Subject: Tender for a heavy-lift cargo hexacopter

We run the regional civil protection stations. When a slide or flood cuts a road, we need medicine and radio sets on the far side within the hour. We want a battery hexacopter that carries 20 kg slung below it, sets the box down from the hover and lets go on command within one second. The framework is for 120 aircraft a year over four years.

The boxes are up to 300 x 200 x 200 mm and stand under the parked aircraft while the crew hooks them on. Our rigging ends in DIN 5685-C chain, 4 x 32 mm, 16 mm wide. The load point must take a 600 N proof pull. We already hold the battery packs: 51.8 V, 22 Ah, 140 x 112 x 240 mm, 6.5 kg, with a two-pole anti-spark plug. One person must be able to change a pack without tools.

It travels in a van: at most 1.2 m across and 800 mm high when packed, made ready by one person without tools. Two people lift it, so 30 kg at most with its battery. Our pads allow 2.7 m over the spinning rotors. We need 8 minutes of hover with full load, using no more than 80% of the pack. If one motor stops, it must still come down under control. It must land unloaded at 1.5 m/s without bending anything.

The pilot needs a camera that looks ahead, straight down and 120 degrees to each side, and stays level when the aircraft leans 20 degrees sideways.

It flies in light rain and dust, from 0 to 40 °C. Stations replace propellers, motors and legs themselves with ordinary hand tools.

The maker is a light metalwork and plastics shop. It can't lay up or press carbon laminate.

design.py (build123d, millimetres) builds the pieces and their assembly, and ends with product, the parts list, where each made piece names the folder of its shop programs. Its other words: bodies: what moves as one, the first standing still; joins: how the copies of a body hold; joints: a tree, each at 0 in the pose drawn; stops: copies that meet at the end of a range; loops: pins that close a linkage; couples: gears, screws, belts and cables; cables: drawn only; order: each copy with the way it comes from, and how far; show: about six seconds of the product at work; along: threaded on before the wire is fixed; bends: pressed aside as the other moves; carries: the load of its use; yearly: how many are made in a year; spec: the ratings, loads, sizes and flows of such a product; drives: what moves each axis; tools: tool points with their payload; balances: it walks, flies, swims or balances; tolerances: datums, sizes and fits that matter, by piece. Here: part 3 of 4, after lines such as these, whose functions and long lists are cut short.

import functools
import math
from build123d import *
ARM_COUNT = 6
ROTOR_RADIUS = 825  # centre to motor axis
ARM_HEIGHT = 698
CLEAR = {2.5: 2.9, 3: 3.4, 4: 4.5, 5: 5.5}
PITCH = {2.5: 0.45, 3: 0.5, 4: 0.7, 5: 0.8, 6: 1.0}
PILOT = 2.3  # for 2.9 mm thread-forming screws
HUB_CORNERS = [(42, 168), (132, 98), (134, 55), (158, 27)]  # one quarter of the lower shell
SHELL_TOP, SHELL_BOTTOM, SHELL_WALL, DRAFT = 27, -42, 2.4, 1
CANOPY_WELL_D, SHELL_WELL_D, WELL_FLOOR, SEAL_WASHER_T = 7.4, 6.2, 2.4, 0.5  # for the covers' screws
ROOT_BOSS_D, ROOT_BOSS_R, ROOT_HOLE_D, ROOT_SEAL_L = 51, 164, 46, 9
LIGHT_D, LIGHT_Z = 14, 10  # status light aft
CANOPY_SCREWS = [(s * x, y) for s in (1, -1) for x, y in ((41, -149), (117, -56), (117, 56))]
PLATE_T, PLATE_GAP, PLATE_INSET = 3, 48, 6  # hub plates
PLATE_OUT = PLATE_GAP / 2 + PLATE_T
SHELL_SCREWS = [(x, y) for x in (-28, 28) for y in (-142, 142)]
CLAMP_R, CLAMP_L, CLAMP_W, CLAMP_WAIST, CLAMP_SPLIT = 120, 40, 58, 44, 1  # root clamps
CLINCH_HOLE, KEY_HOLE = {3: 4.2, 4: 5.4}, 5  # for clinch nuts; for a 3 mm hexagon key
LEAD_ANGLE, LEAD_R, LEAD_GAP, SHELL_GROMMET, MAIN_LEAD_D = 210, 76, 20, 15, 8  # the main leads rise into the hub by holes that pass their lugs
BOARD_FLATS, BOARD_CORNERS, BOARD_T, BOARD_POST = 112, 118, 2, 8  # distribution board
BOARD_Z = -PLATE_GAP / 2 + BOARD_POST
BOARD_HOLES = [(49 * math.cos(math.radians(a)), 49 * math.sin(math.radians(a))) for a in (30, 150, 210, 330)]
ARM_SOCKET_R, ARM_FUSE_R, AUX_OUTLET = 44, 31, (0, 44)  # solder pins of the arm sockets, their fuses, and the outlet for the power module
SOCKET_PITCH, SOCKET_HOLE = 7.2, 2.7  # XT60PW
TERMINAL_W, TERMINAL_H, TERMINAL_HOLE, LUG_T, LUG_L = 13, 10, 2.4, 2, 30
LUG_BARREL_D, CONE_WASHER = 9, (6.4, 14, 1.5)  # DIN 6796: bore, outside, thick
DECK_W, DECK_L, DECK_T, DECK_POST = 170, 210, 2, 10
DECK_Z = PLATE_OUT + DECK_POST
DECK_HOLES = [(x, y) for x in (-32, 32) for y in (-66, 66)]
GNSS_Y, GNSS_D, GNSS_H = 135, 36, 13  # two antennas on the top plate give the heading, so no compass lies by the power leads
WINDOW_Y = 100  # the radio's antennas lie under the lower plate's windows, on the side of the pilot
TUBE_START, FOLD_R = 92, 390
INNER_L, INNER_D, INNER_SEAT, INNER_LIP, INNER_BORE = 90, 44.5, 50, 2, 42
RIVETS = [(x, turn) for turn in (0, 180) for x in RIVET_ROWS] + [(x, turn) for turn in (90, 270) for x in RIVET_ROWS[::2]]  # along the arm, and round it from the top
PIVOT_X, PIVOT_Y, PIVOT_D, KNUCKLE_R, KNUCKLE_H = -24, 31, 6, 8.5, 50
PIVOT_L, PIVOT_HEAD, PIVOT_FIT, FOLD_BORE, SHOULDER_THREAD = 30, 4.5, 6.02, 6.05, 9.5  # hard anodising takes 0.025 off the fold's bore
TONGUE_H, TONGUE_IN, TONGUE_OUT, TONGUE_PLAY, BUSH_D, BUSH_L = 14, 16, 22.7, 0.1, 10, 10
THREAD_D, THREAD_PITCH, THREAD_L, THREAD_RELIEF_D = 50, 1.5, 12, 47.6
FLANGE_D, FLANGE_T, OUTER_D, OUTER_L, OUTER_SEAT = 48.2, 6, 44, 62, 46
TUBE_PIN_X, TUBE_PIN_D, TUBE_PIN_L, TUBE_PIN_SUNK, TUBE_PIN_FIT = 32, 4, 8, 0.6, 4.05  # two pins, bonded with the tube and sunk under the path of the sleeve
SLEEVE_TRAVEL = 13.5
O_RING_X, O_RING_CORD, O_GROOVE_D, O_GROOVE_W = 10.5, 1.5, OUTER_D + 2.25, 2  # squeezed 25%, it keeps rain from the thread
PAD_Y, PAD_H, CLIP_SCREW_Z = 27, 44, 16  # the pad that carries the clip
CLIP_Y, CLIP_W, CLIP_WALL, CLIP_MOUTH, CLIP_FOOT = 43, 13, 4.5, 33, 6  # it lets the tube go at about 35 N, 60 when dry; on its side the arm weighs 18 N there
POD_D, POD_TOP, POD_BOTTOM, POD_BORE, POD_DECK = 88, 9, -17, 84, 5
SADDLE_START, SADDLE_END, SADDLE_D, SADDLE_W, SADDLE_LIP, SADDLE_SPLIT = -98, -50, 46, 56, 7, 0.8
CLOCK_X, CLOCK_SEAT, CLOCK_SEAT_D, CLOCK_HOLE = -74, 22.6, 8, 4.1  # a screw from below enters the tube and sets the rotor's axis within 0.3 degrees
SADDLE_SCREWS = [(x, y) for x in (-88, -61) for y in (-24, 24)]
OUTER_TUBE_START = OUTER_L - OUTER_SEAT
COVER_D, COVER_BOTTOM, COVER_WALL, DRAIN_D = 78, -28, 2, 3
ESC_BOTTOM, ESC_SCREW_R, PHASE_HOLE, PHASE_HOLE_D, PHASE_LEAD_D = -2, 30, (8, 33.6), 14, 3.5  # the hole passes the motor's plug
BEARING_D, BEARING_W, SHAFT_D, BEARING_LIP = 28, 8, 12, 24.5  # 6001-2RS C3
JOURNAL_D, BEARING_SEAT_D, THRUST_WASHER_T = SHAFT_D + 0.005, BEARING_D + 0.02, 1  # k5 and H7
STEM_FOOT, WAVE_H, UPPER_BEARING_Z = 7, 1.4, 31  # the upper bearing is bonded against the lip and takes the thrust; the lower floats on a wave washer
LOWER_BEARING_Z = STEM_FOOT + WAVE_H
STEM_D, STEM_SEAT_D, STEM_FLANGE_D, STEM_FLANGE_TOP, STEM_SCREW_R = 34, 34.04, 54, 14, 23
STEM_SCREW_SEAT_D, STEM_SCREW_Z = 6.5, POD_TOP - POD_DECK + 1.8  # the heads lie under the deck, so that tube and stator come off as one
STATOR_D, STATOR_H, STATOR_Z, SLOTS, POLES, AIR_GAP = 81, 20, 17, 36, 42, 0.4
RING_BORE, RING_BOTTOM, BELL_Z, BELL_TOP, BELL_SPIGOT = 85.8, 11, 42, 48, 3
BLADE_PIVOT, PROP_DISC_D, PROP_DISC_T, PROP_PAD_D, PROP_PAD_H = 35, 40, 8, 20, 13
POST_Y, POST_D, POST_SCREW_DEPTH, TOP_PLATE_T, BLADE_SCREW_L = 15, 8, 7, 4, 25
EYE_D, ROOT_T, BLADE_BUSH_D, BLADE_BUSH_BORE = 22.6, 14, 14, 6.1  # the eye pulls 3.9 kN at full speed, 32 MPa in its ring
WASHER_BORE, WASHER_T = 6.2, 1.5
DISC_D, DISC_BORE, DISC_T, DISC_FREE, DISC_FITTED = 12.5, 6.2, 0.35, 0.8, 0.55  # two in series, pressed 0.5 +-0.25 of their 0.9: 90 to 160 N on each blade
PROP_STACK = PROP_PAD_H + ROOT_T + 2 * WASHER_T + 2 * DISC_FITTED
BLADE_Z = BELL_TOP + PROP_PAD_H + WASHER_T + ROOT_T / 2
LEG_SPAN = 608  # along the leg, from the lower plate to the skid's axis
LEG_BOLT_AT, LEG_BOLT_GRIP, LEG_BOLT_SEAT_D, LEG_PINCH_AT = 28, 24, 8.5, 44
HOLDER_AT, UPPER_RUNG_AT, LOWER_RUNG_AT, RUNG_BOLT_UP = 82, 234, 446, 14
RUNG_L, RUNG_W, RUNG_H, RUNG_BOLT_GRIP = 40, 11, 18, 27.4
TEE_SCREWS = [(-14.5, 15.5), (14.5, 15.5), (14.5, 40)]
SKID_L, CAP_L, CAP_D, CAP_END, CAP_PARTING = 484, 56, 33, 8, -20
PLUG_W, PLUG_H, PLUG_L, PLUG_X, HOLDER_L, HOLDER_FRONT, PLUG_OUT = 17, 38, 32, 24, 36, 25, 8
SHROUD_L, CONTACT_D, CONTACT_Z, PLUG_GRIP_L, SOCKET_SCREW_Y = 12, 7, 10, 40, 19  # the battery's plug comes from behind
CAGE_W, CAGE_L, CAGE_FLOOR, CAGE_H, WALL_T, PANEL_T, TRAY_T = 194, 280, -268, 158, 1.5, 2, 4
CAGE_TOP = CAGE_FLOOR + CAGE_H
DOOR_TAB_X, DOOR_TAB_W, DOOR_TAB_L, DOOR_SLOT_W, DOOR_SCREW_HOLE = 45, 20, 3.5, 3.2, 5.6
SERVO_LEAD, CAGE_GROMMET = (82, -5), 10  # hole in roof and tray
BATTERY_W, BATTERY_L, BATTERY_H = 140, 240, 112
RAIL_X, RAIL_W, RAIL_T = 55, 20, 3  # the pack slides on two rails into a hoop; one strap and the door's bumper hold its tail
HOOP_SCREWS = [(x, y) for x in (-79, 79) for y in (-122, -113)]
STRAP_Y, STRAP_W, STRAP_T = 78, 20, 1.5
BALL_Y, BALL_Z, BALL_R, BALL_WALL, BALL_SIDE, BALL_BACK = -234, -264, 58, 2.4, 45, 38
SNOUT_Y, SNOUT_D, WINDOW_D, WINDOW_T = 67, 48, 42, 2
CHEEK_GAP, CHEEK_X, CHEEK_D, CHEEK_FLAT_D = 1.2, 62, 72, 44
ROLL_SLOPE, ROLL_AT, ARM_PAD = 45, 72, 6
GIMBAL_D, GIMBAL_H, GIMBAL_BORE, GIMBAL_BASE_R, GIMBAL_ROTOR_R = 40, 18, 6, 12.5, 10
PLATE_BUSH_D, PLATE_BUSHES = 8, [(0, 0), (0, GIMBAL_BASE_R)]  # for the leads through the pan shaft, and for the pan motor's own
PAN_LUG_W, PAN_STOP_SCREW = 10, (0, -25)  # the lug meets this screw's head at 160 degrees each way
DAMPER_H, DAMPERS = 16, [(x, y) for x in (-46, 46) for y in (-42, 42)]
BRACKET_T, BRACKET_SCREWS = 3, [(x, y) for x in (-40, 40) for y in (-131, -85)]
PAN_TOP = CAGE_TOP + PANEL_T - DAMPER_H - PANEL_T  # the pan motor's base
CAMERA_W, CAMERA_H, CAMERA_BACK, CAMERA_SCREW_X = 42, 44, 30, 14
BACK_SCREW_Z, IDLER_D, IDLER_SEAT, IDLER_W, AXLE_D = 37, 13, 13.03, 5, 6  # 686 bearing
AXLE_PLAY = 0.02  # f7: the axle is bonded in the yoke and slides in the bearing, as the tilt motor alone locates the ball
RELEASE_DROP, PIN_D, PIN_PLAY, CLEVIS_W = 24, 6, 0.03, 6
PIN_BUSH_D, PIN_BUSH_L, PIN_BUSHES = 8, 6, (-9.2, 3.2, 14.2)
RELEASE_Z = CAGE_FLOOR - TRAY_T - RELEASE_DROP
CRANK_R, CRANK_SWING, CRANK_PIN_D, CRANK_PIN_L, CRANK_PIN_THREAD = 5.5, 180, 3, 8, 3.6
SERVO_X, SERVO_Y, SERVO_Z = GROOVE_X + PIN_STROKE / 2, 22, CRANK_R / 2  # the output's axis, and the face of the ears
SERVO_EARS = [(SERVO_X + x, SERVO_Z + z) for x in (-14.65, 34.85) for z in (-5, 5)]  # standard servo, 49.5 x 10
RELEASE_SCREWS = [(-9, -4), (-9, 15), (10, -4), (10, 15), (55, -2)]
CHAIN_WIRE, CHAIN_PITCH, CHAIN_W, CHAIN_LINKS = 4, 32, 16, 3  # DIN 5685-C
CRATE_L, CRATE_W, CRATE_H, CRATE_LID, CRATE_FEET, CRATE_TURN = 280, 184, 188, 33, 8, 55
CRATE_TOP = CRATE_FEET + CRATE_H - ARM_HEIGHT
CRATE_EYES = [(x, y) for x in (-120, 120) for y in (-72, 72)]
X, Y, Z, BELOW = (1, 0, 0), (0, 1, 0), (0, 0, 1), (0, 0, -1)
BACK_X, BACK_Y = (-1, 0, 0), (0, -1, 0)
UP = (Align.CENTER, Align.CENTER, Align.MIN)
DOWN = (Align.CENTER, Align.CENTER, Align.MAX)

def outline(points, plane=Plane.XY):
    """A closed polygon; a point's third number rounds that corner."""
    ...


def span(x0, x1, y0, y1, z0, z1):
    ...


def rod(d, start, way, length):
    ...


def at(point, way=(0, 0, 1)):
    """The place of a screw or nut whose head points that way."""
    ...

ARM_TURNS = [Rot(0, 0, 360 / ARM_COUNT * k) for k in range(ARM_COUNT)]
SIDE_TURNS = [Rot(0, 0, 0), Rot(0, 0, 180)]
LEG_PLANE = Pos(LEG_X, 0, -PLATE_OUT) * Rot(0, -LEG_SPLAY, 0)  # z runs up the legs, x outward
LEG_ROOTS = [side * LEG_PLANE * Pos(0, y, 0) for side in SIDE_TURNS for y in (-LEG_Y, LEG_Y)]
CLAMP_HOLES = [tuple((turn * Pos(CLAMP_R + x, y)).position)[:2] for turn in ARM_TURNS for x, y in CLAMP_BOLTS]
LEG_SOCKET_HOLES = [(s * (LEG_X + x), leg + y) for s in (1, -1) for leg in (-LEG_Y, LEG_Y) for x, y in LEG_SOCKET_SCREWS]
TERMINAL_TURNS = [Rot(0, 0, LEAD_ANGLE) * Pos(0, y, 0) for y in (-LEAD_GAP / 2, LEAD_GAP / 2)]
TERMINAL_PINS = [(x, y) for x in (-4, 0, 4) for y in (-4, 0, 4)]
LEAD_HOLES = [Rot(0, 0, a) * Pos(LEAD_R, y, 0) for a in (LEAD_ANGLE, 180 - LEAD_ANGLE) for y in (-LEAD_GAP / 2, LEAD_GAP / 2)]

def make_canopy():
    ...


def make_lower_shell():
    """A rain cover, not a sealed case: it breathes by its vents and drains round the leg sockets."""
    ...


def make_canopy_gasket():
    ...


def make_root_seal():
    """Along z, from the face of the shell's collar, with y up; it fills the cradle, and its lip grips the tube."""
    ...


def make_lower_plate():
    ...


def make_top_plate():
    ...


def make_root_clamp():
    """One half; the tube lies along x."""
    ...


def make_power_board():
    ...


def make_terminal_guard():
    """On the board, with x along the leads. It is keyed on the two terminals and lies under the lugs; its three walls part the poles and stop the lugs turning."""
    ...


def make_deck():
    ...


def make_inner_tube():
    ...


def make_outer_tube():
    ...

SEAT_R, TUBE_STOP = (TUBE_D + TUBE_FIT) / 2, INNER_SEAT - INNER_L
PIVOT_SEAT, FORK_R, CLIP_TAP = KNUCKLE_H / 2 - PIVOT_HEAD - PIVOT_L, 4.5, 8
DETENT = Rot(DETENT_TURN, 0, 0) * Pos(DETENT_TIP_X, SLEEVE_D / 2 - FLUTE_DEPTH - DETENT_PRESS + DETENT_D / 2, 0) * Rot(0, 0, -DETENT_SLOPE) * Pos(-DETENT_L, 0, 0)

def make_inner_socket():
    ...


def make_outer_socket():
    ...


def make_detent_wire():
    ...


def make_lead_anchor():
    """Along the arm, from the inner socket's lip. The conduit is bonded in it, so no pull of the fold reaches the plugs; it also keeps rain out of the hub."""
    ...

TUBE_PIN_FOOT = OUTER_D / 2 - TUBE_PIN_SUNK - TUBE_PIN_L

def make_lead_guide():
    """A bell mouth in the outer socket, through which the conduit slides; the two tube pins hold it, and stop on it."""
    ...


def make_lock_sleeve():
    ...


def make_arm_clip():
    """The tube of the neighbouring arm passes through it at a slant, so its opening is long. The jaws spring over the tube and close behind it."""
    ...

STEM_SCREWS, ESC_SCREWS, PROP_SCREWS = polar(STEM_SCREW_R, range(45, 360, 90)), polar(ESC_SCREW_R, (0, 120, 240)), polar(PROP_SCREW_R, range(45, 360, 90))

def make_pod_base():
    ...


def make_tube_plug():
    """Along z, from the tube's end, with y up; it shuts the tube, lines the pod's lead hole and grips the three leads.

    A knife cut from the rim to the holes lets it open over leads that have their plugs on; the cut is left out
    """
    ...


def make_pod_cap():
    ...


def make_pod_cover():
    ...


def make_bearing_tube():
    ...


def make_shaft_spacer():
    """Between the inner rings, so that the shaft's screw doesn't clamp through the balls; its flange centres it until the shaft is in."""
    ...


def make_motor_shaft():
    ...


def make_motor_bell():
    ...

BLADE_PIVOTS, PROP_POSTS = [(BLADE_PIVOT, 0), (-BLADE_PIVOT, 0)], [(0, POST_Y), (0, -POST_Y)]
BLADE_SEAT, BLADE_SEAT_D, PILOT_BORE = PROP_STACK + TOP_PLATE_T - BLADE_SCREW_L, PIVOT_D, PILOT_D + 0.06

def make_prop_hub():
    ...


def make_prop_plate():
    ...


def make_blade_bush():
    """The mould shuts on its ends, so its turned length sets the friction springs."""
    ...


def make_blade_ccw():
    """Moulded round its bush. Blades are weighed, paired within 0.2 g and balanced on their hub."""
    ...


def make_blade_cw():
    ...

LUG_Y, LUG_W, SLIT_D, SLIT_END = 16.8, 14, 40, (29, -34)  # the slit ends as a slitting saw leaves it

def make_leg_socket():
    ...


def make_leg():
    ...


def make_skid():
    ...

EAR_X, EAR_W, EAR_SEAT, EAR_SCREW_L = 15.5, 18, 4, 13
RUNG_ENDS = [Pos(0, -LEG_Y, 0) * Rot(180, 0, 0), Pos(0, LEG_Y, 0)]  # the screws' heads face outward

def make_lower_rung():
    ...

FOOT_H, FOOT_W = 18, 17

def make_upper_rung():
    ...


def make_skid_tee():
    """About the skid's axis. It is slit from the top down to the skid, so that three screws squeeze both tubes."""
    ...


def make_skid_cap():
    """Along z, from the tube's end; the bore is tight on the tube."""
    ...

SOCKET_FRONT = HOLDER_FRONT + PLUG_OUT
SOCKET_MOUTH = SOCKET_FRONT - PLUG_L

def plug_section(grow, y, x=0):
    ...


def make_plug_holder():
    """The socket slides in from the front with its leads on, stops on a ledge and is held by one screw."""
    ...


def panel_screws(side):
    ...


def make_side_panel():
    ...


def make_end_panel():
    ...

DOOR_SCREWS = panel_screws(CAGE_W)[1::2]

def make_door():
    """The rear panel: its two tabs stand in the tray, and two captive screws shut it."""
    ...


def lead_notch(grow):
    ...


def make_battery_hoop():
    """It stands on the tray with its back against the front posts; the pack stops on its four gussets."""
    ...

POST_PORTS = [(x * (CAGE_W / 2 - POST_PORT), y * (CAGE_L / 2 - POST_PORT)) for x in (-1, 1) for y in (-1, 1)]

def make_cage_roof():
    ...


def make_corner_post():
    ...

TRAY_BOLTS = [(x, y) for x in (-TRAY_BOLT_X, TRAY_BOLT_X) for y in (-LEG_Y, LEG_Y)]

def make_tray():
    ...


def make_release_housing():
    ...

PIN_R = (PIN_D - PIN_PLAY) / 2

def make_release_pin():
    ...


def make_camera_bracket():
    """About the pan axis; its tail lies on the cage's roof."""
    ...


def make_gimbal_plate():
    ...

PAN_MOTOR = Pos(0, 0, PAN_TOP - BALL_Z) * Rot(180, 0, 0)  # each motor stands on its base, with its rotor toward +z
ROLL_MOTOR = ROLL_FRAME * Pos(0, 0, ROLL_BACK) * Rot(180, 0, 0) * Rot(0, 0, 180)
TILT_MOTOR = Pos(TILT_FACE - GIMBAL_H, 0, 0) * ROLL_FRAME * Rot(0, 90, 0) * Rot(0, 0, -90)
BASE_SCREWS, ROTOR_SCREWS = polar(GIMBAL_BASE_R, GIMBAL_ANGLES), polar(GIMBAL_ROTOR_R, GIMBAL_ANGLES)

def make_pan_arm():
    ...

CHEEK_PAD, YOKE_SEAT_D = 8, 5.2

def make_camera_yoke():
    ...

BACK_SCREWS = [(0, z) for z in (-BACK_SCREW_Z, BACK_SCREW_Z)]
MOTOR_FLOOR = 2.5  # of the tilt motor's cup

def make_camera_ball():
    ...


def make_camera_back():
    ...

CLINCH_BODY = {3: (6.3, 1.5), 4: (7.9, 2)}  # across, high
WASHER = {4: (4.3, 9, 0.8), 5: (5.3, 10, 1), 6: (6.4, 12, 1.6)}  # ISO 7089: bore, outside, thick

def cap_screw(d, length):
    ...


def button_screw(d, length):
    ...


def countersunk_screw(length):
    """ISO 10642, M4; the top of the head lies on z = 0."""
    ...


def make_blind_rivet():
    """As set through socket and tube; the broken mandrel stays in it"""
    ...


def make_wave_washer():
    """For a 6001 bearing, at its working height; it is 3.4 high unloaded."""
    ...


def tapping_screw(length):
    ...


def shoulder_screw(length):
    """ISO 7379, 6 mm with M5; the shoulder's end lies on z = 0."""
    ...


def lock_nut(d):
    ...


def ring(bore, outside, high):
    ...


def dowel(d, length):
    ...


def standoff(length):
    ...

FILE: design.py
@functools.cache
def clinch_nut(d):
    across, high = CLINCH_BODY[d]
    with BuildPart() as nut:
        Cylinder(across / 2, high, align=UP)
        Cylinder(CLINCH_HOLE[d] / 2, 0.9, align=DOWN)
        Hole(d / 2)
    return nut.part


def make_disc_spring():
    """Unloaded, with its inner edge on z = 0."""
    inside, outside = DISC_BORE / 2, DISC_D / 2
    with BuildPart() as spring:
        revolve(outline([(inside, 0), (outside, DISC_FREE - DISC_T), (outside, DISC_FREE), (inside, DISC_T)], Plane.XZ), Axis.Z)
    return spring.part


def make_thumb_screw():
    """A captive panel screw, done up. Its ferrule is clinched in the door beforehand; ferrule and screw are drawn as one"""
    with BuildPart() as screw:
        with BuildSketch():
            Circle(5.3)
            with PolarLocations(5.5, 18):
                Circle(0.5, mode=Mode.SUBTRACT)
        extrude(amount=8)
        Cylinder(DOOR_SCREW_HOLE / 2, WALL_T - 0.5, align=DOWN)
        Cylinder(1.5, 6, align=DOWN)
    return screw.part


def make_o_ring():
    with BuildPart() as seal:
        Torus((OUTER_D + O_RING_CORD) / 2, O_RING_CORD / 2)
    return seal.part


def grommet(hole, wall, bore):
    r = hole / 2
    with BuildPart() as part:
        revolve(outline([(bore / 2, -2), (r - 0.5, -2), (r + 1, -0.6), (r + 1, 0), (r, 0), (r, wall), (r + 2, wall), (r + 2, wall + 1.5), (bore / 2, wall + 1.5)], Plane.XZ), Axis.Z)
    return part.part


def make_lead_trim():
    """A length of rubber channel round the notch in the roof; it stops short of the door."""
    with BuildPart() as trim:
        extrude(Pos(0, 0, -1) * lead_notch(3), amount=PANEL_T + 2, dir=Z)
        extrude(lead_notch(-1.5), amount=PANEL_T + 2, both=True, mode=Mode.SUBTRACT)
        extrude(lead_notch(4) - lead_notch(0), amount=PANEL_T, dir=Z, mode=Mode.SUBTRACT)
        split(bisect_by=Plane((0, CAGE_L / 2 - WALL_T - 1, 0), z_dir=BACK_Y))
    return trim.part


def cable_bush(hole, length):
    r = hole / 2
    with BuildPart() as bush:
        revolve(outline([(r - 0.8, -length), (r - 0.3, -length), (r + 0.02, 1 - length), (r + 0.02, 0), (r + 0.5, 0), (r + 0.5, 0.8), (r - 0.8, 0.8)], Plane.XZ), Axis.Z)
    return bush.part


def make_damper():
    with BuildPart() as damper:
        revolve(outline([(0, -5), (1.5, -5), (1.5, 0), (6, 0), (6, 2), (5, 3), (8.5, DAMPER_H / 2, 4), (5, DAMPER_H - 3), (6, DAMPER_H - 2), (6, DAMPER_H), (1.5, DAMPER_H), (1.5, DAMPER_H - 6), (0, DAMPER_H - 6)], Plane.XZ), Axis.Z)
    return damper.part


# ======== Bought units
WINDING_H = 3.5


def make_stator():
    with BuildPart() as stator:
        with BuildSketch(Plane.XY.offset(STATOR_Z)):
            Circle(STATOR_D / 2)
            Circle(STEM_D / 2 + 0.025, mode=Mode.SUBTRACT)
            with PolarLocations(STATOR_D / 2 - 5, SLOTS):
                Rectangle(12, 1.4, mode=Mode.SUBTRACT)
        extrude(amount=STATOR_H)
        with Locations((0, 0, STATOR_Z + STATOR_H / 2)), PolarLocations(STATOR_D / 2 - 6.5, SLOTS, 180 / SLOTS):  # a coil on each tooth
            Box(8, 3.6, STATOR_H + 2 * WINDING_H)
    return stator.part


def make_magnet_ring():
    with BuildPart() as rotor:
        with BuildSketch(Plane.XY.offset(RING_BOTTOM)):
            Circle(POD_D / 2)
            Circle(RING_BORE / 2, mode=Mode.SUBTRACT)
        extrude(amount=BELL_Z - RING_BOTTOM)
        with Locations((0, 0, STATOR_Z)), PolarLocations(STATOR_D / 2 + AIR_GAP, POLES):
            Box(2.3, 4.8, STATOR_H, align=(Align.MIN, Align.CENTER, Align.MIN))
    return rotor.part


ESC_SUPPLY = Pos(-1, 0, ESC_BOTTOM) * Rot(0, 180, 0)  # an XT60 socket hangs under the board, open toward the arm
ESC_SIGNAL, ESC_PHASES = Pos(-14, 0, -13.5) * Rot(0, 0, 180), Pos(PHASE_HOLE[0], 2, -10) * Rot(0, 0, 90)  # the mouths of the other two; each plug comes along x
PHASE_PLUG_D, SMALL_PLUG_L, PLUG_NOSE = 13, 8, 5


def make_speed_controller():
    top = POD_TOP - POD_DECK
    with BuildPart() as esc:
        with Locations((0, 0, top)):
            Cylinder(38, 1.5, align=DOWN)  # heat spreader
        with Locations((0, 0, ESC_BOTTOM)):
            Cylinder(38, 1.6, align=UP)  # board
            with PolarLocations(21, 12):
                Box(8, 7, top - ESC_BOTTOM, align=UP)  # transistors
            with Locations(*ESC_SCREWS):
                Cylinder(3.5, top - ESC_BOTTOM, align=UP)
                Hole(CLEAR[3] / 2)
        with Locations(PHASE_HOLE):
            Hole(PHASE_HOLE_D / 2 + 1)
        add([rod(10, (-24, y, ESC_BOTTOM - 4.8), X, 20) for y in (-14.5, 14.5)])  # capacitors
        add([ESC_SUPPLY * make_arm_socket(), ESC_SIGNAL * span(-9, 0, -6, 6, -3.2, 3.4), ESC_PHASES * span(-12, 0, -7, 7, -7, 8.2)])
        add([ESC_SIGNAL * span(-PLUG_NOSE, 0, -4, 4, -1.5, 1.5), ESC_PHASES * span(-PLUG_NOSE, 0, -4.5, 4.5, -4.5, 4.5)], mode=Mode.SUBTRACT)
    return esc.part


def make_signal_plug():
    with BuildPart() as plug:
        add([span(-PLUG_NOSE, 0, -4.02, 4.02, -1.52, 1.52), span(0, SMALL_PLUG_L, -5, 5, -2.2, 2.2)])
    return plug.part


def make_phase_plug():
    with BuildPart() as plug:
        add([span(-PLUG_NOSE, 0, -4.52, 4.52, -4.52, 4.52), rod(PHASE_PLUG_D, (0, 0, 0), X, SMALL_PLUG_L)])
    return plug.part


def module(width, length, high):
    """A cased unit with its sockets in the two long sides."""
    with BuildPart() as case:
        with BuildSketch():
            RectangleRounded(width, length, 4)
        extrude(amount=high)
        chamfer(case.edges().group_by(Axis.Z)[-1], 1.2)
        with Locations((0, 0, 0.55 * high)), GridLocations(width, 12, 2, int(length // 12) - 1):
            Box(1.6, 9, 4.4, mode=Mode.SUBTRACT)
    return case.part


def make_radio():
    with BuildPart() as radio:
        add(module(46, 72, 16))
        with Locations((0, 0, 16)):
            Box(32, 32, 7, align=UP)  # fan
            with PolarLocations(10, 7):
                Box(9, 5, 8, align=UP, mode=Mode.SUBTRACT)
    return radio.part


def make_gnss_antenna():
    with BuildPart() as puck:
        revolve(outline([(0, 0), (GNSS_D / 2, 0), (GNSS_D / 2, GNSS_H, 5), (0, GNSS_H)], Plane.XZ), Axis.Z)
    return puck.part


def make_status_light():
    with BuildPart() as light:
        Cylinder(LIGHT_D / 2, 9, align=DOWN)
        Cylinder(LIGHT_D / 2 + 2, 1.5, align=UP)
    return light.part


def make_power_terminal():
    with BuildPart() as terminal:
        Box(TERMINAL_W, TERMINAL_W, TERMINAL_H, align=UP)
        with Locations(*TERMINAL_PINS):
            Box(1.5, 1.5, 3.5, align=DOWN)
        with Locations((0, 0, TERMINAL_H)):
            Hole(3, 8.5)
    return terminal.part


def make_cable_lug():
    with BuildPart() as lug:
        with BuildSketch():
            with Locations((4, 0)):
                SlotCenterToCenter(8, 12)
            Circle(3.2, mode=Mode.SUBTRACT)
        extrude(amount=LUG_T)
        add(rod(LUG_BARREL_D, (11, 0, LUG_BARREL_D / 2), (1, 0, 0), LUG_L - 11))
    return lug.part


def make_arm_socket():
    """XT60, lying on the board; the plug comes from +x."""
    with BuildPart() as socket:
        add(span(-2, 15, -7.8, 7.8, 0, 8.2))
        add(span(7, 15, -6.8, 6.8, 1, 7.2), mode=Mode.SUBTRACT)
        with GridLocations(0, SOCKET_PITCH, 1, 2):
            Box(1.7, 1.7, 3.5, align=DOWN)
    return socket.part


ARM_PLUG_END = 27


def make_arm_plug():
    with BuildPart() as plug:
        add([span(7, 15, -6.82, 6.82, 0.98, 7.22), span(15, ARM_PLUG_END, -7.8, 7.8, 0.1, 8.2)])
    return plug.part


def make_battery_socket():
    """The aircraft's half of the anti-spark plug, an angled one. Its two pins stand in a shroud that faces aft; its covered back stands out of the holder's front."""
    floor = SOCKET_MOUTH + SHROUD_L
    with BuildPart() as socket:
        extrude(plug_section(0, SOCKET_FRONT), amount=PLUG_L)
        extrude(plug_section(-2, SOCKET_FRONT), amount=2, mode=Mode.SUBTRACT)
        add(span(-4, 4, SOCKET_FRONT - 4, SOCKET_FRONT, CONTACT_Z - 4, CONTACT_Z + 4), mode=Mode.SUBTRACT)  # a square hollow and a round cap tell the poles apart
        add(rod(8, (0, SOCKET_FRONT - 2, -CONTACT_Z), Y, 1.5))
        extrude(plug_section(-2, floor), amount=SHROUD_L, mode=Mode.SUBTRACT)
        add([rod(CONTACT_D, (0, floor, z), BACK_Y, SHROUD_L - 2) for z in (-CONTACT_Z, CONTACT_Z)])
        add(rod(PILOT, (PLUG_W / 2, SOCKET_SCREW_Y, 0), BACK_X, 9), mode=Mode.SUBTRACT)
    return socket.part


def make_battery_plug():
    """The live half: its contacts lie deep in its nose, and its ribbed body stands 28 out of the holder."""
    tip = SOCKET_MOUTH + SHROUD_L - 0.5
    with BuildPart() as plug:
        extrude(plug_section(-2.1, tip), amount=tip - SOCKET_MOUTH)
        extrude(plug_section(-1.1, SOCKET_MOUTH), amount=PLUG_GRIP_L)
        for rib in range(4):
            extrude(plug_section(0, SOCKET_MOUTH - PLUG_GRIP_L + 2 + 6 * rib), amount=2)
        add([rod(CONTACT_D - 0.02, (0, tip, z), BACK_Y, SHROUD_L) for z in (-CONTACT_Z, CONTACT_Z)], mode=Mode.SUBTRACT)
    return plug.part


def make_battery():
    with BuildPart() as pack:
        Box(BATTERY_W, BATTERY_L, BATTERY_H, align=UP)
        fillet(pack.edges().filter_by(Axis.Y), 4)
    return pack.part


def make_battery_strap():
    high = TRAY_T + RAIL_T + BATTERY_H
    with BuildPart() as strap:
        with BuildSketch(Plane.XZ):
            with Locations((0, high / 2)):
                RectangleRounded(BATTERY_W + 2 * STRAP_T, high + 2 * STRAP_T, STRAP_T + 0.5)
                RectangleRounded(BATTERY_W, high, 0.5, mode=Mode.SUBTRACT)
        extrude(amount=STRAP_W / 2, both=True)
        add(span(-12, 12, -12, 12, high + 0.5, high + 5))  # the buckle lies on the pack, just inside the door
    return strap.part


def make_gimbal_stator():
    with BuildPart() as stator:
        revolve(outline([(GIMBAL_BORE / 2 + 2, 0), (GIMBAL_D / 2, 0), (GIMBAL_D / 2, 6), (16, 6), (16, 12.5), (GIMBAL_BORE / 2 + 2, 12.5)], Plane.XZ), Axis.Z)
        add([rod(2.5, (x, y, 0), (0, 0, 1), 5) for x, y in BASE_SCREWS], mode=Mode.SUBTRACT)
    return stator.part


def make_gimbal_rotor():
    r, shaft = GIMBAL_D / 2, GIMBAL_BORE / 2 + 1.97
    with BuildPart() as rotor:
        revolve(outline([(GIMBAL_BORE / 2, 0.5), (shaft, 0.5), (shaft, 12.6), (16.4, 12.6), (16.4, 6.4), (r, 6.4), (r, GIMBAL_H), (GIMBAL_BORE / 2, GIMBAL_H)], Plane.XZ), Axis.Z)
        add([rod(2.5, (x, y, GIMBAL_H), (0, 0, -1), 5) for x, y in ROTOR_SCREWS], mode=Mode.SUBTRACT)
    return rotor.part


def make_camera_block():
    with BuildPart() as camera:
        add(span(-CAMERA_W / 2, CAMERA_W / 2, -36, CAMERA_BACK, -CAMERA_H / 2, CAMERA_H / 2))
        fillet(camera.edges().filter_by(Axis.Y), 6)
        add(rod(WINDOW_D - 5.5, (0, -36, 0), (0, -1, 0), SNOUT_Y - 41))
        add([rod(d, (0, 5 - SNOUT_Y, 0), (0, 1, 0), depth) for d, depth in ((31, 1.5), (22, 3.5), (12, 6))], mode=Mode.SUBTRACT)
        add([rod(3, (x, CAMERA_BACK, 0), (0, -1, 0), 6) for x in (-CAMERA_SCREW_X, CAMERA_SCREW_X)], mode=Mode.SUBTRACT)
    return camera.part


def make_servo_case():
    """Lying on its side with the output toward -y; the origin is on the output's axis, in the face of the ears."""
    with BuildPart() as case:
        add([span(-10.1, 30.3, -7.5, 29.2, -10, 10), span(-17.15, 37.35, 0, 2.5, -10, 10), rod(13, (0, -7.5, 0), (0, -1, 0), 1.6)])
        add([rod(4.4, (x - SERVO_X, 0, z - SERVO_Z), (0, 1, 0), 3) for x, z in SERVO_EARS], mode=Mode.SUBTRACT)
        add(rod(6, (0, -9.1, 0), (0, 1, 0), 6), mode=Mode.SUBTRACT)
    return case.part


HORN_FACE, HORN_T = 8, 4  # from the release pin's axis


def make_servo_horn():
    face = HORN_FACE - SERVO_Y
    with BuildPart() as horn:
        with BuildSketch(Plane.XZ.offset(-face)):
            Circle(5.5)
            with Locations((0, -CRANK_R / 2)):
                SlotCenterToCenter(CRANK_R, 7, rotation=90)
            with Locations((0, -CRANK_R)):
                Circle(CRANK_PIN_D / 2, mode=Mode.SUBTRACT)
        extrude(amount=-HORN_T)
        add(rod(5.9, (0, face, 0), (0, 1, 0), -3.2 - face))
    return horn.part


def make_chain():
    """The first link lies in the yz plane and hangs on the origin."""
    r = (CHAIN_W - CHAIN_WIRE) / 2
    with BuildPart() as link:
        with BuildLine(Plane.YZ):
            side = (CHAIN_PITCH + CHAIN_WIRE) / 2 - r
            Line((-r, 0), (-r, side))
            ThreePointArc((-r, side), (0, side + r), (r, side))
            Line((r, side), (r, -side))
            ThreePointArc((r, -side), (0, -side - r), (-r, -side))
            Line((-r, -side), (-r, 0))
        with BuildSketch():
            with Locations((0, -r)):
                Circle(CHAIN_WIRE / 2)
        sweep()
    return Part([Pos(0, 0, -CHAIN_PITCH / 2 - k * (CHAIN_PITCH - 0.02)) * Rot(0, 0, 90 * k) * link.part.solid() for k in range(CHAIN_LINKS)])


# ======== The load; its origin is the middle of the crate's lid
EYE_R, EYE_WIRE, EYE_LIFT, MASTER_R = 5.5, 3, 3, 9
CHAIN_TOP = RELEASE_Z + PIN_R
MASTER_Z = CHAIN_TOP - CHAIN_LINKS * CHAIN_PITCH + 2.1 - MASTER_R - CRATE_TOP
STRAP_AT, BAND_W, BAND_T = 70, 16, 2

def make_crate():
    x, y, foot = CRATE_L / 2, CRATE_W / 2, -CRATE_H
    with BuildPart() as crate:
        Box(CRATE_L, CRATE_W, CRATE_H, align=DOWN)
        chamfer(crate.edges(), 1.5)
        with BuildSketch(Plane.XY.offset(-CRATE_LID)):  # the lid's seam
            Rectangle(CRATE_L + 2, CRATE_W + 2)
            Rectangle(CRATE_L - 4, CRATE_W - 4, mode=Mode.SUBTRACT)
        extrude(amount=-2, mode=Mode.SUBTRACT)
        with GridLocations(CRATE_L - 26, CRATE_W - 26, 2, 2):
            with Locations((0, 0, 1)):
                Box(29, 29, CRATE_LID, align=DOWN)  # corner caps
            with Locations((0, 0, foot)):
                Box(20, 20, CRATE_FEET, align=DOWN)
        add([span(-20, 26, -y - 2.5, -y, 4 - CRATE_LID, -5), span(-95, 45, -y + 14, -22, 0, 1.5)])  # hasp, label plate
        for u, v in CRATE_EYES:
            with Locations(Pos(u, v, EYE_LIFT) * Rot(0, 0, math.degrees(math.atan2(v, u))) * Rot(0, 90, 0)):
                Torus(EYE_R, EYE_WIRE / 2)
    return crate.part


def make_crate_straps():
    x, y = CRATE_L / 2, CRATE_W / 2
    with BuildPart() as straps:
        add([span(-x - BAND_T, x + BAND_T, -BAND_W / 2, BAND_W / 2, -CRATE_H - BAND_T, BAND_T), span(STRAP_AT - BAND_W / 2, STRAP_AT + BAND_W / 2, -y - BAND_T, y + BAND_T, -CRATE_H - BAND_T, BAND_T)])
        add(span(-x - 6, -x, -BAND_W / 2 - 4, BAND_W / 2 + 4, -80, -48))  # buckle
        Box(CRATE_L, CRATE_W, CRATE_H, align=DOWN, mode=Mode.SUBTRACT)
    return straps.part


def make_sling():
    knot = Vector(0, 0, MASTER_Z - MASTER_R - 1)
    with BuildPart() as sling:
        with Locations(Pos(0, 0, MASTER_Z) * Rot(0, 0, -CRATE_TURN) * Rot(90, 0, 0)):
            Torus(MASTER_R, 2)
        with Locations(knot):
            Sphere(4.2)
        for u, v in CRATE_EYES:
            eye = Vector(u, v, EYE_LIFT + EYE_R)
            way = (knot - eye).normalized()
            loop = eye + way * 1.1
            with Locations(Plane(loop, x_dir=way, z_dir=(-v, u, 0))):
                Torus(4.2, 1.2, rotation=(0, 0, 90))
            add(rod(3, loop + way * 4, way, (knot - loop).length - 7))
    return sling.part


# ======== Where everything sits
HUB = Pos(0, 0, ARM_HEIGHT)
ARMS = [HUB * turn for turn in ARM_TURNS]
FOLDS = [arm * Pos(FOLD_R, 0, 0) for arm in ARMS]
PODS = [arm * Pos(ROTOR_RADIUS, 0, 0) for arm in ARMS]
PROPS = [pod * Rot(0, 0, 90) * Pos(0, 0, BELL_TOP) for pod in PODS]
BLADES = [[prop * side * Pos(BLADE_PIVOT, 0, BLADE_Z - BELL_TOP) for side in SIDE_TURNS] for prop in PROPS]
SIDES = [HUB * side * LEG_PLANE for side in SIDE_TURNS]
LEGS = [HUB * root for root in LEG_ROOTS]
UPPER_RUNGS, LOWER_RUNGS, SKIDS = ([side * Pos(0, 0, -station) for side in SIDES] for station in (UPPER_RUNG_AT, LOWER_RUNG_AT, LEG_SPAN))
TEES = [leg * Pos(0, 0, -LEG_SPAN) for leg in LEGS]
HOLDER = LEGS[3] * Pos(0, 0, -HOLDER_AT)
PLUG = HOLDER * Pos(PLUG_X, 0, 0)
BOARD = HUB * Pos(0, 0, BOARD_Z)
TERMINALS = [BOARD * turn * Pos(0, 0, BOARD_T) for turn in TERMINAL_TURNS]
LUG_TOPS = [spot * Pos(0, 0, TERMINAL_H + LUG_T) for spot in TERMINALS]
ARM_SOCKETS = [arm * Pos(ARM_SOCKET_R, 0, BOARD_Z + BOARD_T) for arm in ARMS]
DECK = HUB * Pos(0, 0, DECK_Z + DECK_T)
ANTENNAS = [HUB * Pos(0, y, SHELL_BOTTOM + SHELL_WALL) * Rot(0, 0, turn) for y, turn in ((-WINDOW_Y, 90), (WINDOW_Y, 0))]  # crossed
CAGE = HUB * Pos(0, 0, CAGE_FLOOR)
POSTS = [CAGE * Pos(x * CAGE_W / 2, y * CAGE_L / 2, 0) * Rot(0, 0, turn) for x, y, turn in ((-1, -1, 0), (1, -1, 90), (1, 1, 180), (-1, 1, 270))]
SIDE_PANELS = [CAGE * Rot(0, 0, turn) * Pos(0, WALL_T - CAGE_W / 2, CAGE_H / 2) * Rot(90, 0, 0) for turn in (-90, 90)]
END_PANEL, DOOR = (CAGE * Rot(0, 0, turn) * Pos(0, WALL_T - CAGE_L / 2, CAGE_H / 2) * Rot(90, 0, 0) for turn in (0, 180))
ROOF = HUB * Pos(0, 0, CAGE_TOP + PANEL_T)
RELEASE = HUB * Pos(0, 0, RELEASE_Z)
SERVO = RELEASE * Pos(SERVO_X, SERVO_Y, SERVO_Z)
CRANK = SERVO * Rot(0, CRANK_SWING / 2, 0)
BALL = HUB * Pos(0, BALL_Y, BALL_Z)
GIMBAL_PLATE = HUB * Pos(0, BALL_Y, PAN_TOP)
MOTORS = [BALL * motor for motor in (PAN_MOTOR, ROLL_MOTOR, TILT_MOTOR)]
LOAD = HUB * Pos(0, 0, CRATE_TOP) * Rot(0, 0, CRATE_TURN)
CROSS_BOLT_SIDES = (-1, 1, -1, 1)  # heads outward


def spots(frames, points, z=0.0, way=Z):
    return [frame * at((x, y, z), way) for frame in frames for x, y in points]


if __name__ == "__main__":
    half_clamp, ccw, cw, blade_bush = make_root_clamp(), make_blade_ccw(), make_blade_cw(), make_blade_bush()
    tube_plug, root_seal, inner_tube, outer_tube = make_tube_plug(), make_root_seal(), make_inner_tube(), make_outer_tube()
    inner_socket, outer_socket, lock_sleeve, arm_clip, o_ring = make_inner_socket(), make_outer_socket(), make_lock_sleeve(), make_arm_clip(), make_o_ring()
    pod_base, pod_cap, pod_cover, esc, bearing_tube, spacer = make_pod_base(), make_pod_cap(), make_pod_cover(), make_speed_controller(), make_bearing_tube(), make_shaft_spacer()
    stator, magnet_ring, bell, shaft, prop_hub, prop_plate = make_stator(), make_magnet_ring(), make_motor_bell(), make_motor_shaft(), make_prop_hub(), make_prop_plate()
    leg_socket, leg, skid, tee, skid_cap, upper_rung, lower_rung = make_leg_socket(), make_leg(), make_skid(), make_skid_tee(), make_skid_cap(), make_upper_rung(), make_lower_rung()
    post, side_panel, thumb_screw, release_screw, damper = make_corner_post(), make_side_panel(), make_thumb_screw(), countersunk_screw(12), make_damper()
    terminal, lug, arm_socket, arm_plug, gimbal_stator, gimbal_rotor = make_power_terminal(), make_cable_lug(), make_arm_socket(), make_arm_plug(), make_gimbal_stator(), make_gimbal_rotor()
    outer_ring, inner_ring, bush, tube_pin = ring(17.2, BEARING_D, BEARING_W), ring(SHAFT_D, 17.1, BEARING_W), ring(PIVOT_D + 0.02, BUSH_D, BUSH_L), dowel(TUBE_PIN_D, TUBE_PIN_L)
    thrust_washer, blade_washer, board_post, deck_post = ring(5.3, 15, THRUST_WASHER_T), ring(WASHER_BORE, PROP_PAD_D, WASHER_T), standoff(BOARD_POST), standoff(DECK_POST)
    antenna, gnss_antenna, shell_grommet = module(44, 24, 6), make_gnss_antenna(), grommet(SHELL_GROMMET, SHELL_WALL, MAIN_LEAD_D)
    rail, release_bush, lug_washer, cone_washer = span(-RAIL_W / 2, RAIL_W / 2, -BATTERY_L / 2, BATTERY_L / 2, 0, RAIL_T), ring(PIN_D, PIN_BUSH_D, PIN_BUSH_L), ring(*WASHER[6]), ring(*CONE_WASHER)
    rivet, detent, anchor, guide, signal_plug, phase_plug = make_blind_rivet(), make_detent_wire(), make_lead_anchor(), make_lead_guide(), make_signal_plug(), make_phase_plug()
    wave_washer, phase_bush, disc_spring, seal_washer = make_wave_washer(), cable_bush(PHASE_HOLE_D, POD_DECK), make_disc_spring(), ring(3.2, 7, SEAL_WASHER_T)
    rung_washer, tray_washer, rung_seat = ring(*WASHER[4]), ring(*WASHER[5]), RUNG_BOLT_GRIP / 2 + WASHER[4][2]
    assembly = Compound(children=[
        HUB * Pos(0, 0, -PLATE_OUT) * make_lower_plate(),  # Lower plate-1
        HUB * Pos(0, 0, PLATE_GAP / 2) * make_top_plate(),  # Top plate-1
        HUB * make_lower_shell(),  # Lower shell-1
        HUB * make_canopy(),  # Canopy-1
        HUB * Pos(0, 0, SHELL_TOP) * make_canopy_gasket(),  # Canopy gasket-1
        *[spot * seal_washer for spot in spots([HUB], CANOPY_SCREWS, PLATE_OUT + WELL_FLOOR)],  # Canopy washer
        *[spot * cap_screw(3, 6) for spot in spots([HUB], CANOPY_SCREWS, PLATE_OUT + WELL_FLOOR + SEAL_WASHER_T)],  # Canopy screw
        *[spot * cap_screw(3, 6) for spot in spots([HUB], SHELL_SCREWS, -PLATE_OUT - WELL_FLOOR, BELOW)],  # Shell screw
        HUB * at((0, HUB_CORNERS[0][1], LIGHT_Z), Y) * make_status_light(),  # Status light-1
        *[HUB * spot * Pos(0, 0, SHELL_BOTTOM) * shell_grommet for spot in LEAD_HOLES],  # Shell grommet
        *[spot * clinch_nut(4) for spot in spots([HUB], CLAMP_HOLES, -PLATE_OUT, BELOW)],  # Clinch nut
        *[arm * Pos(CLAMP_R, 0, 0) * Rot(flip, 0, 0) * half_clamp for arm in ARMS for flip in (180, 0)],  # Root clamp
        *[spot * cap_screw(4, 60) for spot in spots([HUB], CLAMP_HOLES, PLATE_OUT)],  # Root bolt
        *[spot * cap_screw(4, 10) for spot in spots(ARMS, [(CLAMP_R, 0)], PLATE_OUT)],  # Locating screw
        *[arm * Plane.YZ.offset(ROOT_BOSS_R).location * root_seal for arm in ARMS],  # Root seal
        BOARD * make_power_board(),  # Power board-1
        *[spot * board_post for spot in spots([HUB], BOARD_HOLES, -PLATE_GAP / 2)],  # Board post
        *[spot * cap_screw(3, 6) for spot in spots([BOARD], BOARD_HOLES, BOARD_T)],  # Board screw
        *[spot * terminal for spot in TERMINALS],  # Power terminal
        BOARD * Rot(0, 0, LEAD_ANGLE) * Pos(0, 0, BOARD_T) * make_terminal_guard(),  # Terminal guard-1
        *[spot * Pos(0, 0, TERMINAL_H) * lug for spot in TERMINALS],  # Cable lug
        *[spot * lug_washer for spot in LUG_TOPS],  # Lug washer
        *[spot * Pos(0, 0, WASHER[6][2]) * cone_washer for spot in LUG_TOPS],  # Conical washer
        *[spot * Pos(0, 0, WASHER[6][2] + CONE_WASHER[2]) * cap_screw(6, 12) for spot in LUG_TOPS],  # Terminal screw
        *[spot * arm_socket for spot in ARM_SOCKETS],  # Arm socket
        *[spot * arm_plug for spot in ARM_SOCKETS],  # Arm plug
        *[spot * deck_post for spot in spots([HUB], DECK_HOLES, PLATE_OUT)],  # Deck post
        HUB * Pos(0, 0, DECK_Z) * make_deck(),  # Deck-1
        *[spot * cap_screw(3, 6) for spot in spots([DECK], DECK_HOLES)],  # Deck screw
        DECK * module(44.3, 94.5, 17.3),  # Flight controller-1
        DECK * Pos(-59, -27, 0) * module(42, 56, 16),  # Power module-1
        DECK * Pos(-59, 32, 0) * module(42, 50, 14),  # CAN hub-1
        DECK * Pos(60, 0, 0) * make_radio(),  # Radio-1
        DECK * Pos(0, -76, 0) * module(34, 44, 12),  # Positioning unit-1
        *[HUB * Pos(0, y, PLATE_OUT) * gnss_antenna for y in (-GNSS_Y, GNSS_Y)],  # Positioning antenna
        *[spot * antenna for spot in ANTENNAS],  # Antenna
        *[arm * Pos(TUBE_START, 0, 0) * inner_tube for arm in ARMS],  # Inner tube
        *[fold * inner_socket for fold in FOLDS],  # Inner socket
        *[fold * Rot(turn, 0, 0) * Pos(x, 0, INNER_D / 2) * rivet for fold in FOLDS for x, turn in RIVETS],  # Socket rivet
        *[fold * Pos(TUBE_STOP + INNER_LIP, 0, 0) * anchor for fold in FOLDS],  # Lead anchor
        *[fold * DETENT * detent for fold in FOLDS],  # Detent wire
        *[fold * arm_clip for fold in FOLDS],  # Arm clip
        *[fold * at((PIVOT_X, -PAD_Y - CLIP_FOOT, z), BACK_Y) * button_screw(3, 12) for fold in FOLDS for z in (-CLIP_SCREW_Z, CLIP_SCREW_Z)],  # Clip screw
        *[fold * Pos(PIVOT_X, PIVOT_Y, PIVOT_SEAT) * shoulder_screw(PIVOT_L) for fold in FOLDS],  # Fold pivot
        *[fold * Pos(PIVOT_X, PIVOT_Y, -BUSH_L / 2) * bush for fold in FOLDS],  # Fold bush
        *[fold * outer_socket for fold in FOLDS],  # Outer socket
        *[fold * at((O_RING_X, 0, 0), X) * o_ring for fold in FOLDS],  # Sleeve O-ring
        *[fold * guide for fold in FOLDS],  # Lead guide
        *[fold * at((TUBE_PIN_X, 0, s * TUBE_PIN_FOOT), (0, 0, s)) * tube_pin for fold in FOLDS for s in (1, -1)],  # Tube pin
        *[fold * lock_sleeve for fold in FOLDS],  # Lock sleeve
        *[fold * Pos(OUTER_TUBE_START, 0, 0) * outer_tube for fold in FOLDS],  # Outer tube
        *[pod * pod_base for pod in PODS],  # Pod base
        *[pod * Plane.YZ.offset(SADDLE_END).location * tube_plug for pod in PODS],  # Tube plug
        *[pod * Pos(*PHASE_HOLE, POD_TOP) * phase_bush for pod in PODS],  # Phase bush
        *[pod * pod_cap for pod in PODS],  # Pod cap
        *[spot * cap_screw(4, 14) for spot in spots(PODS, SADDLE_SCREWS, SADDLE_LIP)],  # Pod clamp screw
        *[spot * button_screw(4, 6) for spot in spots(PODS, [(CLOCK_X, 0)], -CLOCK_SEAT, BELOW)],  # Clocking screw
        *[pod * esc for pod in PODS],  # Speed controller
        *[pod * ESC_SUPPLY * arm_plug for pod in PODS],  # Pod plug
        *[pod * ESC_SIGNAL * signal_plug for pod in PODS],  # Signal plug
        *[pod * ESC_PHASES * phase_plug for pod in PODS],  # Phase plug
        *[pod * pod_cover for pod in PODS],  # Pod cover
        *[spot * cap_screw(3, 12) for spot in spots(PODS, ESC_SCREWS, ESC_BOTTOM - COVER_WALL, BELOW)],  # Cover screw
        *[pod * bearing_tube for pod in PODS],  # Bearing tube
        *[spot * button_screw(3, 8) for spot in spots(PODS, STEM_SCREWS, STEM_SCREW_Z, BELOW)],  # Tube screw
        *[spot * outer_ring for pod in PODS for spot in (pod * Pos(0, 0, UPPER_BEARING_Z), pod * Pos(0, 0, LOWER_BEARING_Z))],  # Bearing outer ring
        *[spot * inner_ring for pod in PODS for spot in (pod * Pos(0, 0, UPPER_BEARING_Z), pod * Pos(0, 0, LOWER_BEARING_Z))],  # Bearing inner ring
        *[pod * Pos(0, 0, STEM_FOOT) * wave_washer for pod in PODS],  # Wave washer
        *[pod * Pos(0, 0, LOWER_BEARING_Z + BEARING_W) * spacer for pod in PODS],  # Shaft spacer
        *[pod * stator for pod in PODS],  # Stator
        *[pod * magnet_ring for pod in PODS],  # Magnet ring
        *[pod * bell for pod in PODS],  # Motor bell
        *[pod * shaft for pod in PODS],  # Motor shaft
        *[pod * at((0, 0, LOWER_BEARING_Z), BELOW) * thrust_washer for pod in PODS],  # Thrust washer
        *[pod * at((0, 0, LOWER_BEARING_Z - THRUST_WASHER_T), BELOW) * button_screw(5, 10) for pod in PODS],  # Shaft screw
        *[prop * prop_hub for prop in PROPS],  # Prop hub
        *[spot * cap_screw(4, 14) for spot in spots(PROPS, PROP_SCREWS, PROP_DISC_T)],  # Prop screw
        *[prop * Pos(0, 0, PROP_STACK) * prop_plate for prop in PROPS],  # Prop plate
        *[spot * button_screw(3, 10) for spot in spots(PROPS, PROP_POSTS, PROP_STACK + TOP_PLATE_T)],  # Plate screw
        *[spot * shoulder_screw(BLADE_SCREW_L) for spot in spots(PROPS, BLADE_PIVOTS, BLADE_SEAT)],  # Blade screw
        *[root * Pos(0, 0, z) * blade_washer for pair in BLADES for root in pair for z in (-ROOT_T / 2 - WASHER_T, ROOT_T / 2)],  # Blade washer
        *[root * at((0, 0, ROOT_T / 2 + WASHER_T + DISC_FITTED), way) * disc_spring for pair in BLADES for root in pair for way in (BELOW, Z)],  # Disc spring
        *[root * blade_bush for pair in BLADES for root in pair],  # Blade bush
        *[root * cw for pair in BLADES[0::2] for root in pair],  # Blade CW
        *[root * ccw for pair in BLADES[1::2] for root in pair],  # Blade CCW
        *[root * leg_socket for root in LEGS],  # Leg socket
        *[spot * cap_screw(4, 12) for spot in spots([HUB], LEG_SOCKET_HOLES, -PLATE_GAP / 2)],  # Leg socket screw
        *[root * at((LUG_W / 2, LUG_Y, -LEG_PINCH_AT), X) * cap_screw(4, 14) for root in LEGS],  # Leg pinch screw
        *[root * leg for root in LEGS],  # Leg
        *[root * at((LEG_BOLT_GRIP / 2, 0, -LEG_BOLT_AT), X) * button_screw(4, 30) for root in LEGS],  # Leg bolt
        *[root * at((-LEG_BOLT_GRIP / 2, 0, -LEG_BOLT_AT), BACK_X) * lock_nut(4) for root in LEGS],  # Leg nut
        *[root * at((0, s * RUNG_BOLT_GRIP / 2, RUNG_BOLT_UP - UPPER_RUNG_AT), (0, s, 0)) * rung_washer for root, out in zip(LEGS, CROSS_BOLT_SIDES) for s in (out, -out)],  # Rung washer
        *[root * at((0, s * rung_seat, RUNG_BOLT_UP - UPPER_RUNG_AT), (0, s, 0)) * button_screw(4, 35) for root, s in zip(LEGS, CROSS_BOLT_SIDES)],  # Rung bolt
        *[root * at((0, -s * rung_seat, RUNG_BOLT_UP - UPPER_RUNG_AT), (0, -s, 0)) * lock_nut(4) for root, s in zip(LEGS, CROSS_BOLT_SIDES)],  # Rung nut
        *[spot * upper_rung for spot in UPPER_RUNGS],  # Upper rung
        *[spot * lower_rung for spot in LOWER_RUNGS],  # Lower rung
        *[spot * end * at((reach * EAR_X, EAR_SEAT, 0), Y) * tapping_screw(EAR_SCREW_L) for rungs, reach in ((UPPER_RUNGS, 1), (LOWER_RUNGS, -1)) for spot in rungs for end in RUNG_ENDS],  # Rung screw
        *[spot * tee for spot in TEES],  # Skid tee
        *[spot * at((EAR_SEAT, y, z), X) * tapping_screw(EAR_SCREW_L) for spot in TEES for y, z in TEE_SCREWS],  # Tee screw
        *[spot * skid for spot in SKIDS],  # Skid
        *[spot * at((0, s * SKID_L / 2, 0), (0, s, 0)) * skid_cap for spot in SKIDS for s in (-1, 1)],  # Skid cap
        HOLDER * make_plug_holder(),  # Plug holder-1
        HOLDER * at((-EAR_X, EAR_SEAT, 0), Y) * tapping_screw(EAR_SCREW_L),  # Holder screw-1
        PLUG * make_battery_socket(),  # Battery socket-1
        PLUG * at((PLUG_W / 2 + 3, SOCKET_SCREW_Y, 0), X) * tapping_screw(9.5),  # Socket screw-1
        PLUG * make_battery_plug(),  # Battery plug-1
        CAGE * Pos(0, 0, -TRAY_T) * make_tray(),  # Tray-1
        *[spot * button_screw(5, 30) for spot in spots([CAGE], TRAY_BOLTS, -TRAY_T, BELOW)],  # Tray bolt
        *[spot * tray_washer for spot in spots([CAGE], TRAY_BOLTS, FOOT_H)],  # Tray washer
        *[spot * lock_nut(5) for spot in spots([CAGE], TRAY_BOLTS, FOOT_H + WASHER[5][2])],  # Tray nut
        *[spot * post for spot in POSTS],  # Corner post
        *[spot * button_screw(3, 10) for spot in spots([CAGE], POST_PORTS, -TRAY_T, BELOW) + spots([ROOF], POST_PORTS)],  # Post screw
        *[spot * side_panel for spot in SIDE_PANELS],  # Side panel
        END_PANEL * make_end_panel(),  # End panel-1
        *[spot * button_screw(3, 6) for spot in spots(SIDE_PANELS, panel_screws(CAGE_L), WALL_T) + spots([END_PANEL], panel_screws(CAGE_W), WALL_T)],  # Panel screw
        DOOR * make_door(),  # Door-1
        *[spot * thumb_screw for spot in spots([DOOR], DOOR_SCREWS, WALL_T)],  # Door screw
        CAGE * span(-40, 40, BATTERY_L / 2, CAGE_L / 2 - WALL_T, 10, 40),  # Door bumper-1
        ROOF * Pos(0, 0, -PANEL_T) * make_lead_trim(),  # Lead trim-1
        ROOF * Pos(0, 0, -PANEL_T) * make_cage_roof(),  # Cage roof-1
        ROOF * Pos(*SERVO_LEAD, -PANEL_T) * grommet(CAGE_GROMMET, PANEL_T, CAGE_GROMMET - 4),  # Roof grommet-1
        CAGE * Pos(*SERVO_LEAD, -TRAY_T) * grommet(CAGE_GROMMET, TRAY_T, CAGE_GROMMET - 4),  # Tray grommet-1
        *[CAGE * Pos(x, 0, 0) * rail for x in (-RAIL_X, RAIL_X)],  # Battery rail
        CAGE * make_battery_hoop(),  # Battery hoop-1
        *[spot * tapping_screw(EAR_SCREW_L) for spot in spots([CAGE], HOOP_SCREWS, -TRAY_T, BELOW)],  # Hoop screw
        CAGE * Pos(0, 0, RAIL_T) * make_battery(),  # Battery-1
        CAGE * Pos(0, STRAP_Y, -TRAY_T) * make_battery_strap(),  # Battery strap-1
        RELEASE * make_release_housing(),  # Release housing-1
        *[spot * release_screw for spot in spots([CAGE], RELEASE_SCREWS)],  # Release screw
        *[RELEASE * at((x, 0, 0), X) * release_bush for x in PIN_BUSHES],  # Release bush
        RELEASE * make_release_pin(),  # Release pin-1
        SERVO * make_servo_case(),  # Servo case-1
        CRANK * make_servo_horn(),  # Servo horn-1
        CRANK * at((0, HORN_FACE + CRANK_PIN_THREAD - SERVO_Y, -CRANK_R), BACK_Y) * dowel(CRANK_PIN_D, CRANK_PIN_L),  # Crank pin-1
        *[RELEASE * at((x, SERVO_Y + 2.5, z), Y) * button_screw(3, 8) for x, z in SERVO_EARS],  # Servo screw
        ROOF * Pos(0, BALL_Y, 0) * make_camera_bracket(),  # Camera bracket-1
        *[spot * clinch_nut(3) for spot in spots([ROOF], BRACKET_SCREWS, -PANEL_T, BELOW) + spots([GIMBAL_PLATE], DAMPERS, 0, BELOW)],  # Sheet nut
        *[spot * button_screw(3, 8) for spot in spots([ROOF], BRACKET_SCREWS + [(x, y + BALL_Y) for x, y in DAMPERS], BRACKET_T)],  # Bracket screw
        *[spot * damper for spot in spots([GIMBAL_PLATE], DAMPERS, PANEL_T)],  # Damper
        GIMBAL_PLATE * make_gimbal_plate(),  # Gimbal plate-1
        *[spot * cable_bush(PLATE_BUSH_D, PANEL_T) for spot in spots([GIMBAL_PLATE], PLATE_BUSHES, PANEL_T)],  # Plate bush
        GIMBAL_PLATE * at((*PAN_STOP_SCREW, 0), BELOW) * cap_screw(4, 10),  # Pan stop screw-1
        GIMBAL_PLATE * Pos(*PAN_STOP_SCREW, PANEL_T) * lock_nut(4),  # Pan stop nut-1
        GIMBAL_PLATE * Pos(0, 28, PANEL_T) * Rot(0, 0, 90) * module(20, 44, 9),  # Gimbal controller-1
        *[motor * gimbal_stator for motor in MOTORS],  # Gimbal stator
        *[motor * gimbal_rotor for motor in MOTORS],  # Gimbal rotor
        *[spot * cap_screw(2.5, 6) for motor, grip in ((MOTORS[0], PANEL_T), (MOTORS[2], MOTOR_FLOOR)) for spot in spots([motor], BASE_SCREWS, -grip, BELOW)],  # Short motor screw
        *[spot * cap_screw(2.5, 10) for spot in spots(MOTORS[:2], ROTOR_SCREWS, GIMBAL_H + ARM_PAD) + spots(MOTORS[1:2], BASE_SCREWS, -ARM_PAD, BELOW)],  # Motor screw
        *[spot * cap_screw(2.5, 12) for spot in spots(MOTORS[2:], ROTOR_SCREWS, GIMBAL_H + CHEEK_PAD)],  # Cheek screw
        BALL * make_pan_arm(),  # Pan arm-1
        BALL * make_camera_yoke(),  # Camera yoke-1
        BALL * make_camera_ball(),  # Camera ball-1
        BALL * make_camera_back(),  # Camera back-1
        BALL * make_camera_block(),  # Camera block-1
        BALL * at((0, 1.5 - SNOUT_Y, 0), Y) * Cylinder(WINDOW_D / 2, WINDOW_T, align=UP),  # Lens window-1
        *[BALL * at((x, CAMERA_BACK + 2.5, 0), Y) * cap_screw(3, 6) for x in (-CAMERA_SCREW_X, CAMERA_SCREW_X)],  # Camera screw
        *[BALL * at((x, BALL_BACK + 2.5, z), Y) * tapping_screw(9.5) for x, z in BACK_SCREWS],  # Back screw
        BALL * at((-BALL_SIDE, 0, 0), X) * ring(8.3, IDLER_D, IDLER_W),  # Idler outer ring-1
        BALL * at((-BALL_SIDE, 0, 0), X) * ring(AXLE_D, 8.2, IDLER_W),  # Idler inner ring-1

        BALL * at((-CHEEK_X, 0, 0), X) * dowel(AXLE_D - AXLE_PLAY, 22),  # Tilt axle-1
        HUB * Pos(0, 0, CHAIN_TOP) * make_chain(),  # Chain-1
        LOAD * make_sling(),  # Sling-1
        LOAD * make_crate(),  # Crate-1
        LOAD * make_crate_straps(),  # Crate straps-1
    ])


# ======== The product
def world(frame, point=(0, 0, 0)):
    return [round(v, 3) for v in (frame * Pos(*point)).position]


def aim(frame, way):
    return [round(v, 5) for v in ((frame * Pos(*way)).position - frame.position).normalized()]


def each(name, last, first=1):
    return [f"{name}-{n}" for n in range(first, last + 1)]


def share(name, k, count):
    """The copies that belong to the k-th arm, leg or side."""
    return each(name, k * count, (k - 1) * count + 1)


def one(k, *names):
    return [f"{name}-{k}" for name in names]


def made(name, material, finish, **more):
    return {name: {"folder": name.lower().replace(" ", "_"), "material": material, "finish": finish, **more}}


def unit(name, material, finish, grams, *threads, **more):
    return {"bought": name, "material": material, "finish": finish, "grams": grams, **({"threads": list(threads)} if threads else {}), **more}


def thread(d, start, end, male=False, pitch=None):
    return {"male": male, "d": d, "pitch": pitch or PITCH[d], "from": list(start), "to": list(end)}


def screw(name):
    return {"bought": name, "finish": "blackened steel"}


def put(copies, frame=HUB, way=Z, travel=30, **more):
    return {"put": [copies] if isinstance(copies, str) else copies, "from": aim(frame, way), "travel": travel, **more}


def group(name, first, *steps):
    return {"group": name, "steps": [{"put": [first]}, *steps]}


ARM_NUMBERS = range(1, ARM_COUNT + 1)
ALLOY, BLACK, NYLON = "aluminium 6061-T6", "#1b1b1d anodised aluminium", "#1c1c1e plastic"
MOTOR = "frameless outrunner motor 8120, 100 KV, 36 slots, 42 poles, 52 V, 60 A"
GIMBAL_MOTOR = "gimbal motor 40 x 18, hollow shaft, with bearings and magnetic encoder, 12 V 1 A"
SERVO_NAME = "standard servo, digital, 7.4 V, 3.2 N m, with aluminium horn"
POWER_PLUG = "two-pole anti-spark plug, 160 A, 300 A peak"
SHOULDER_M5 = thread(5, (0, 0, -2.4), (0, 0, -SHOULDER_THREAD), True)
SLEEVE_TURN = 360 * SLEEVE_TRAVEL / THREAD_PITCH
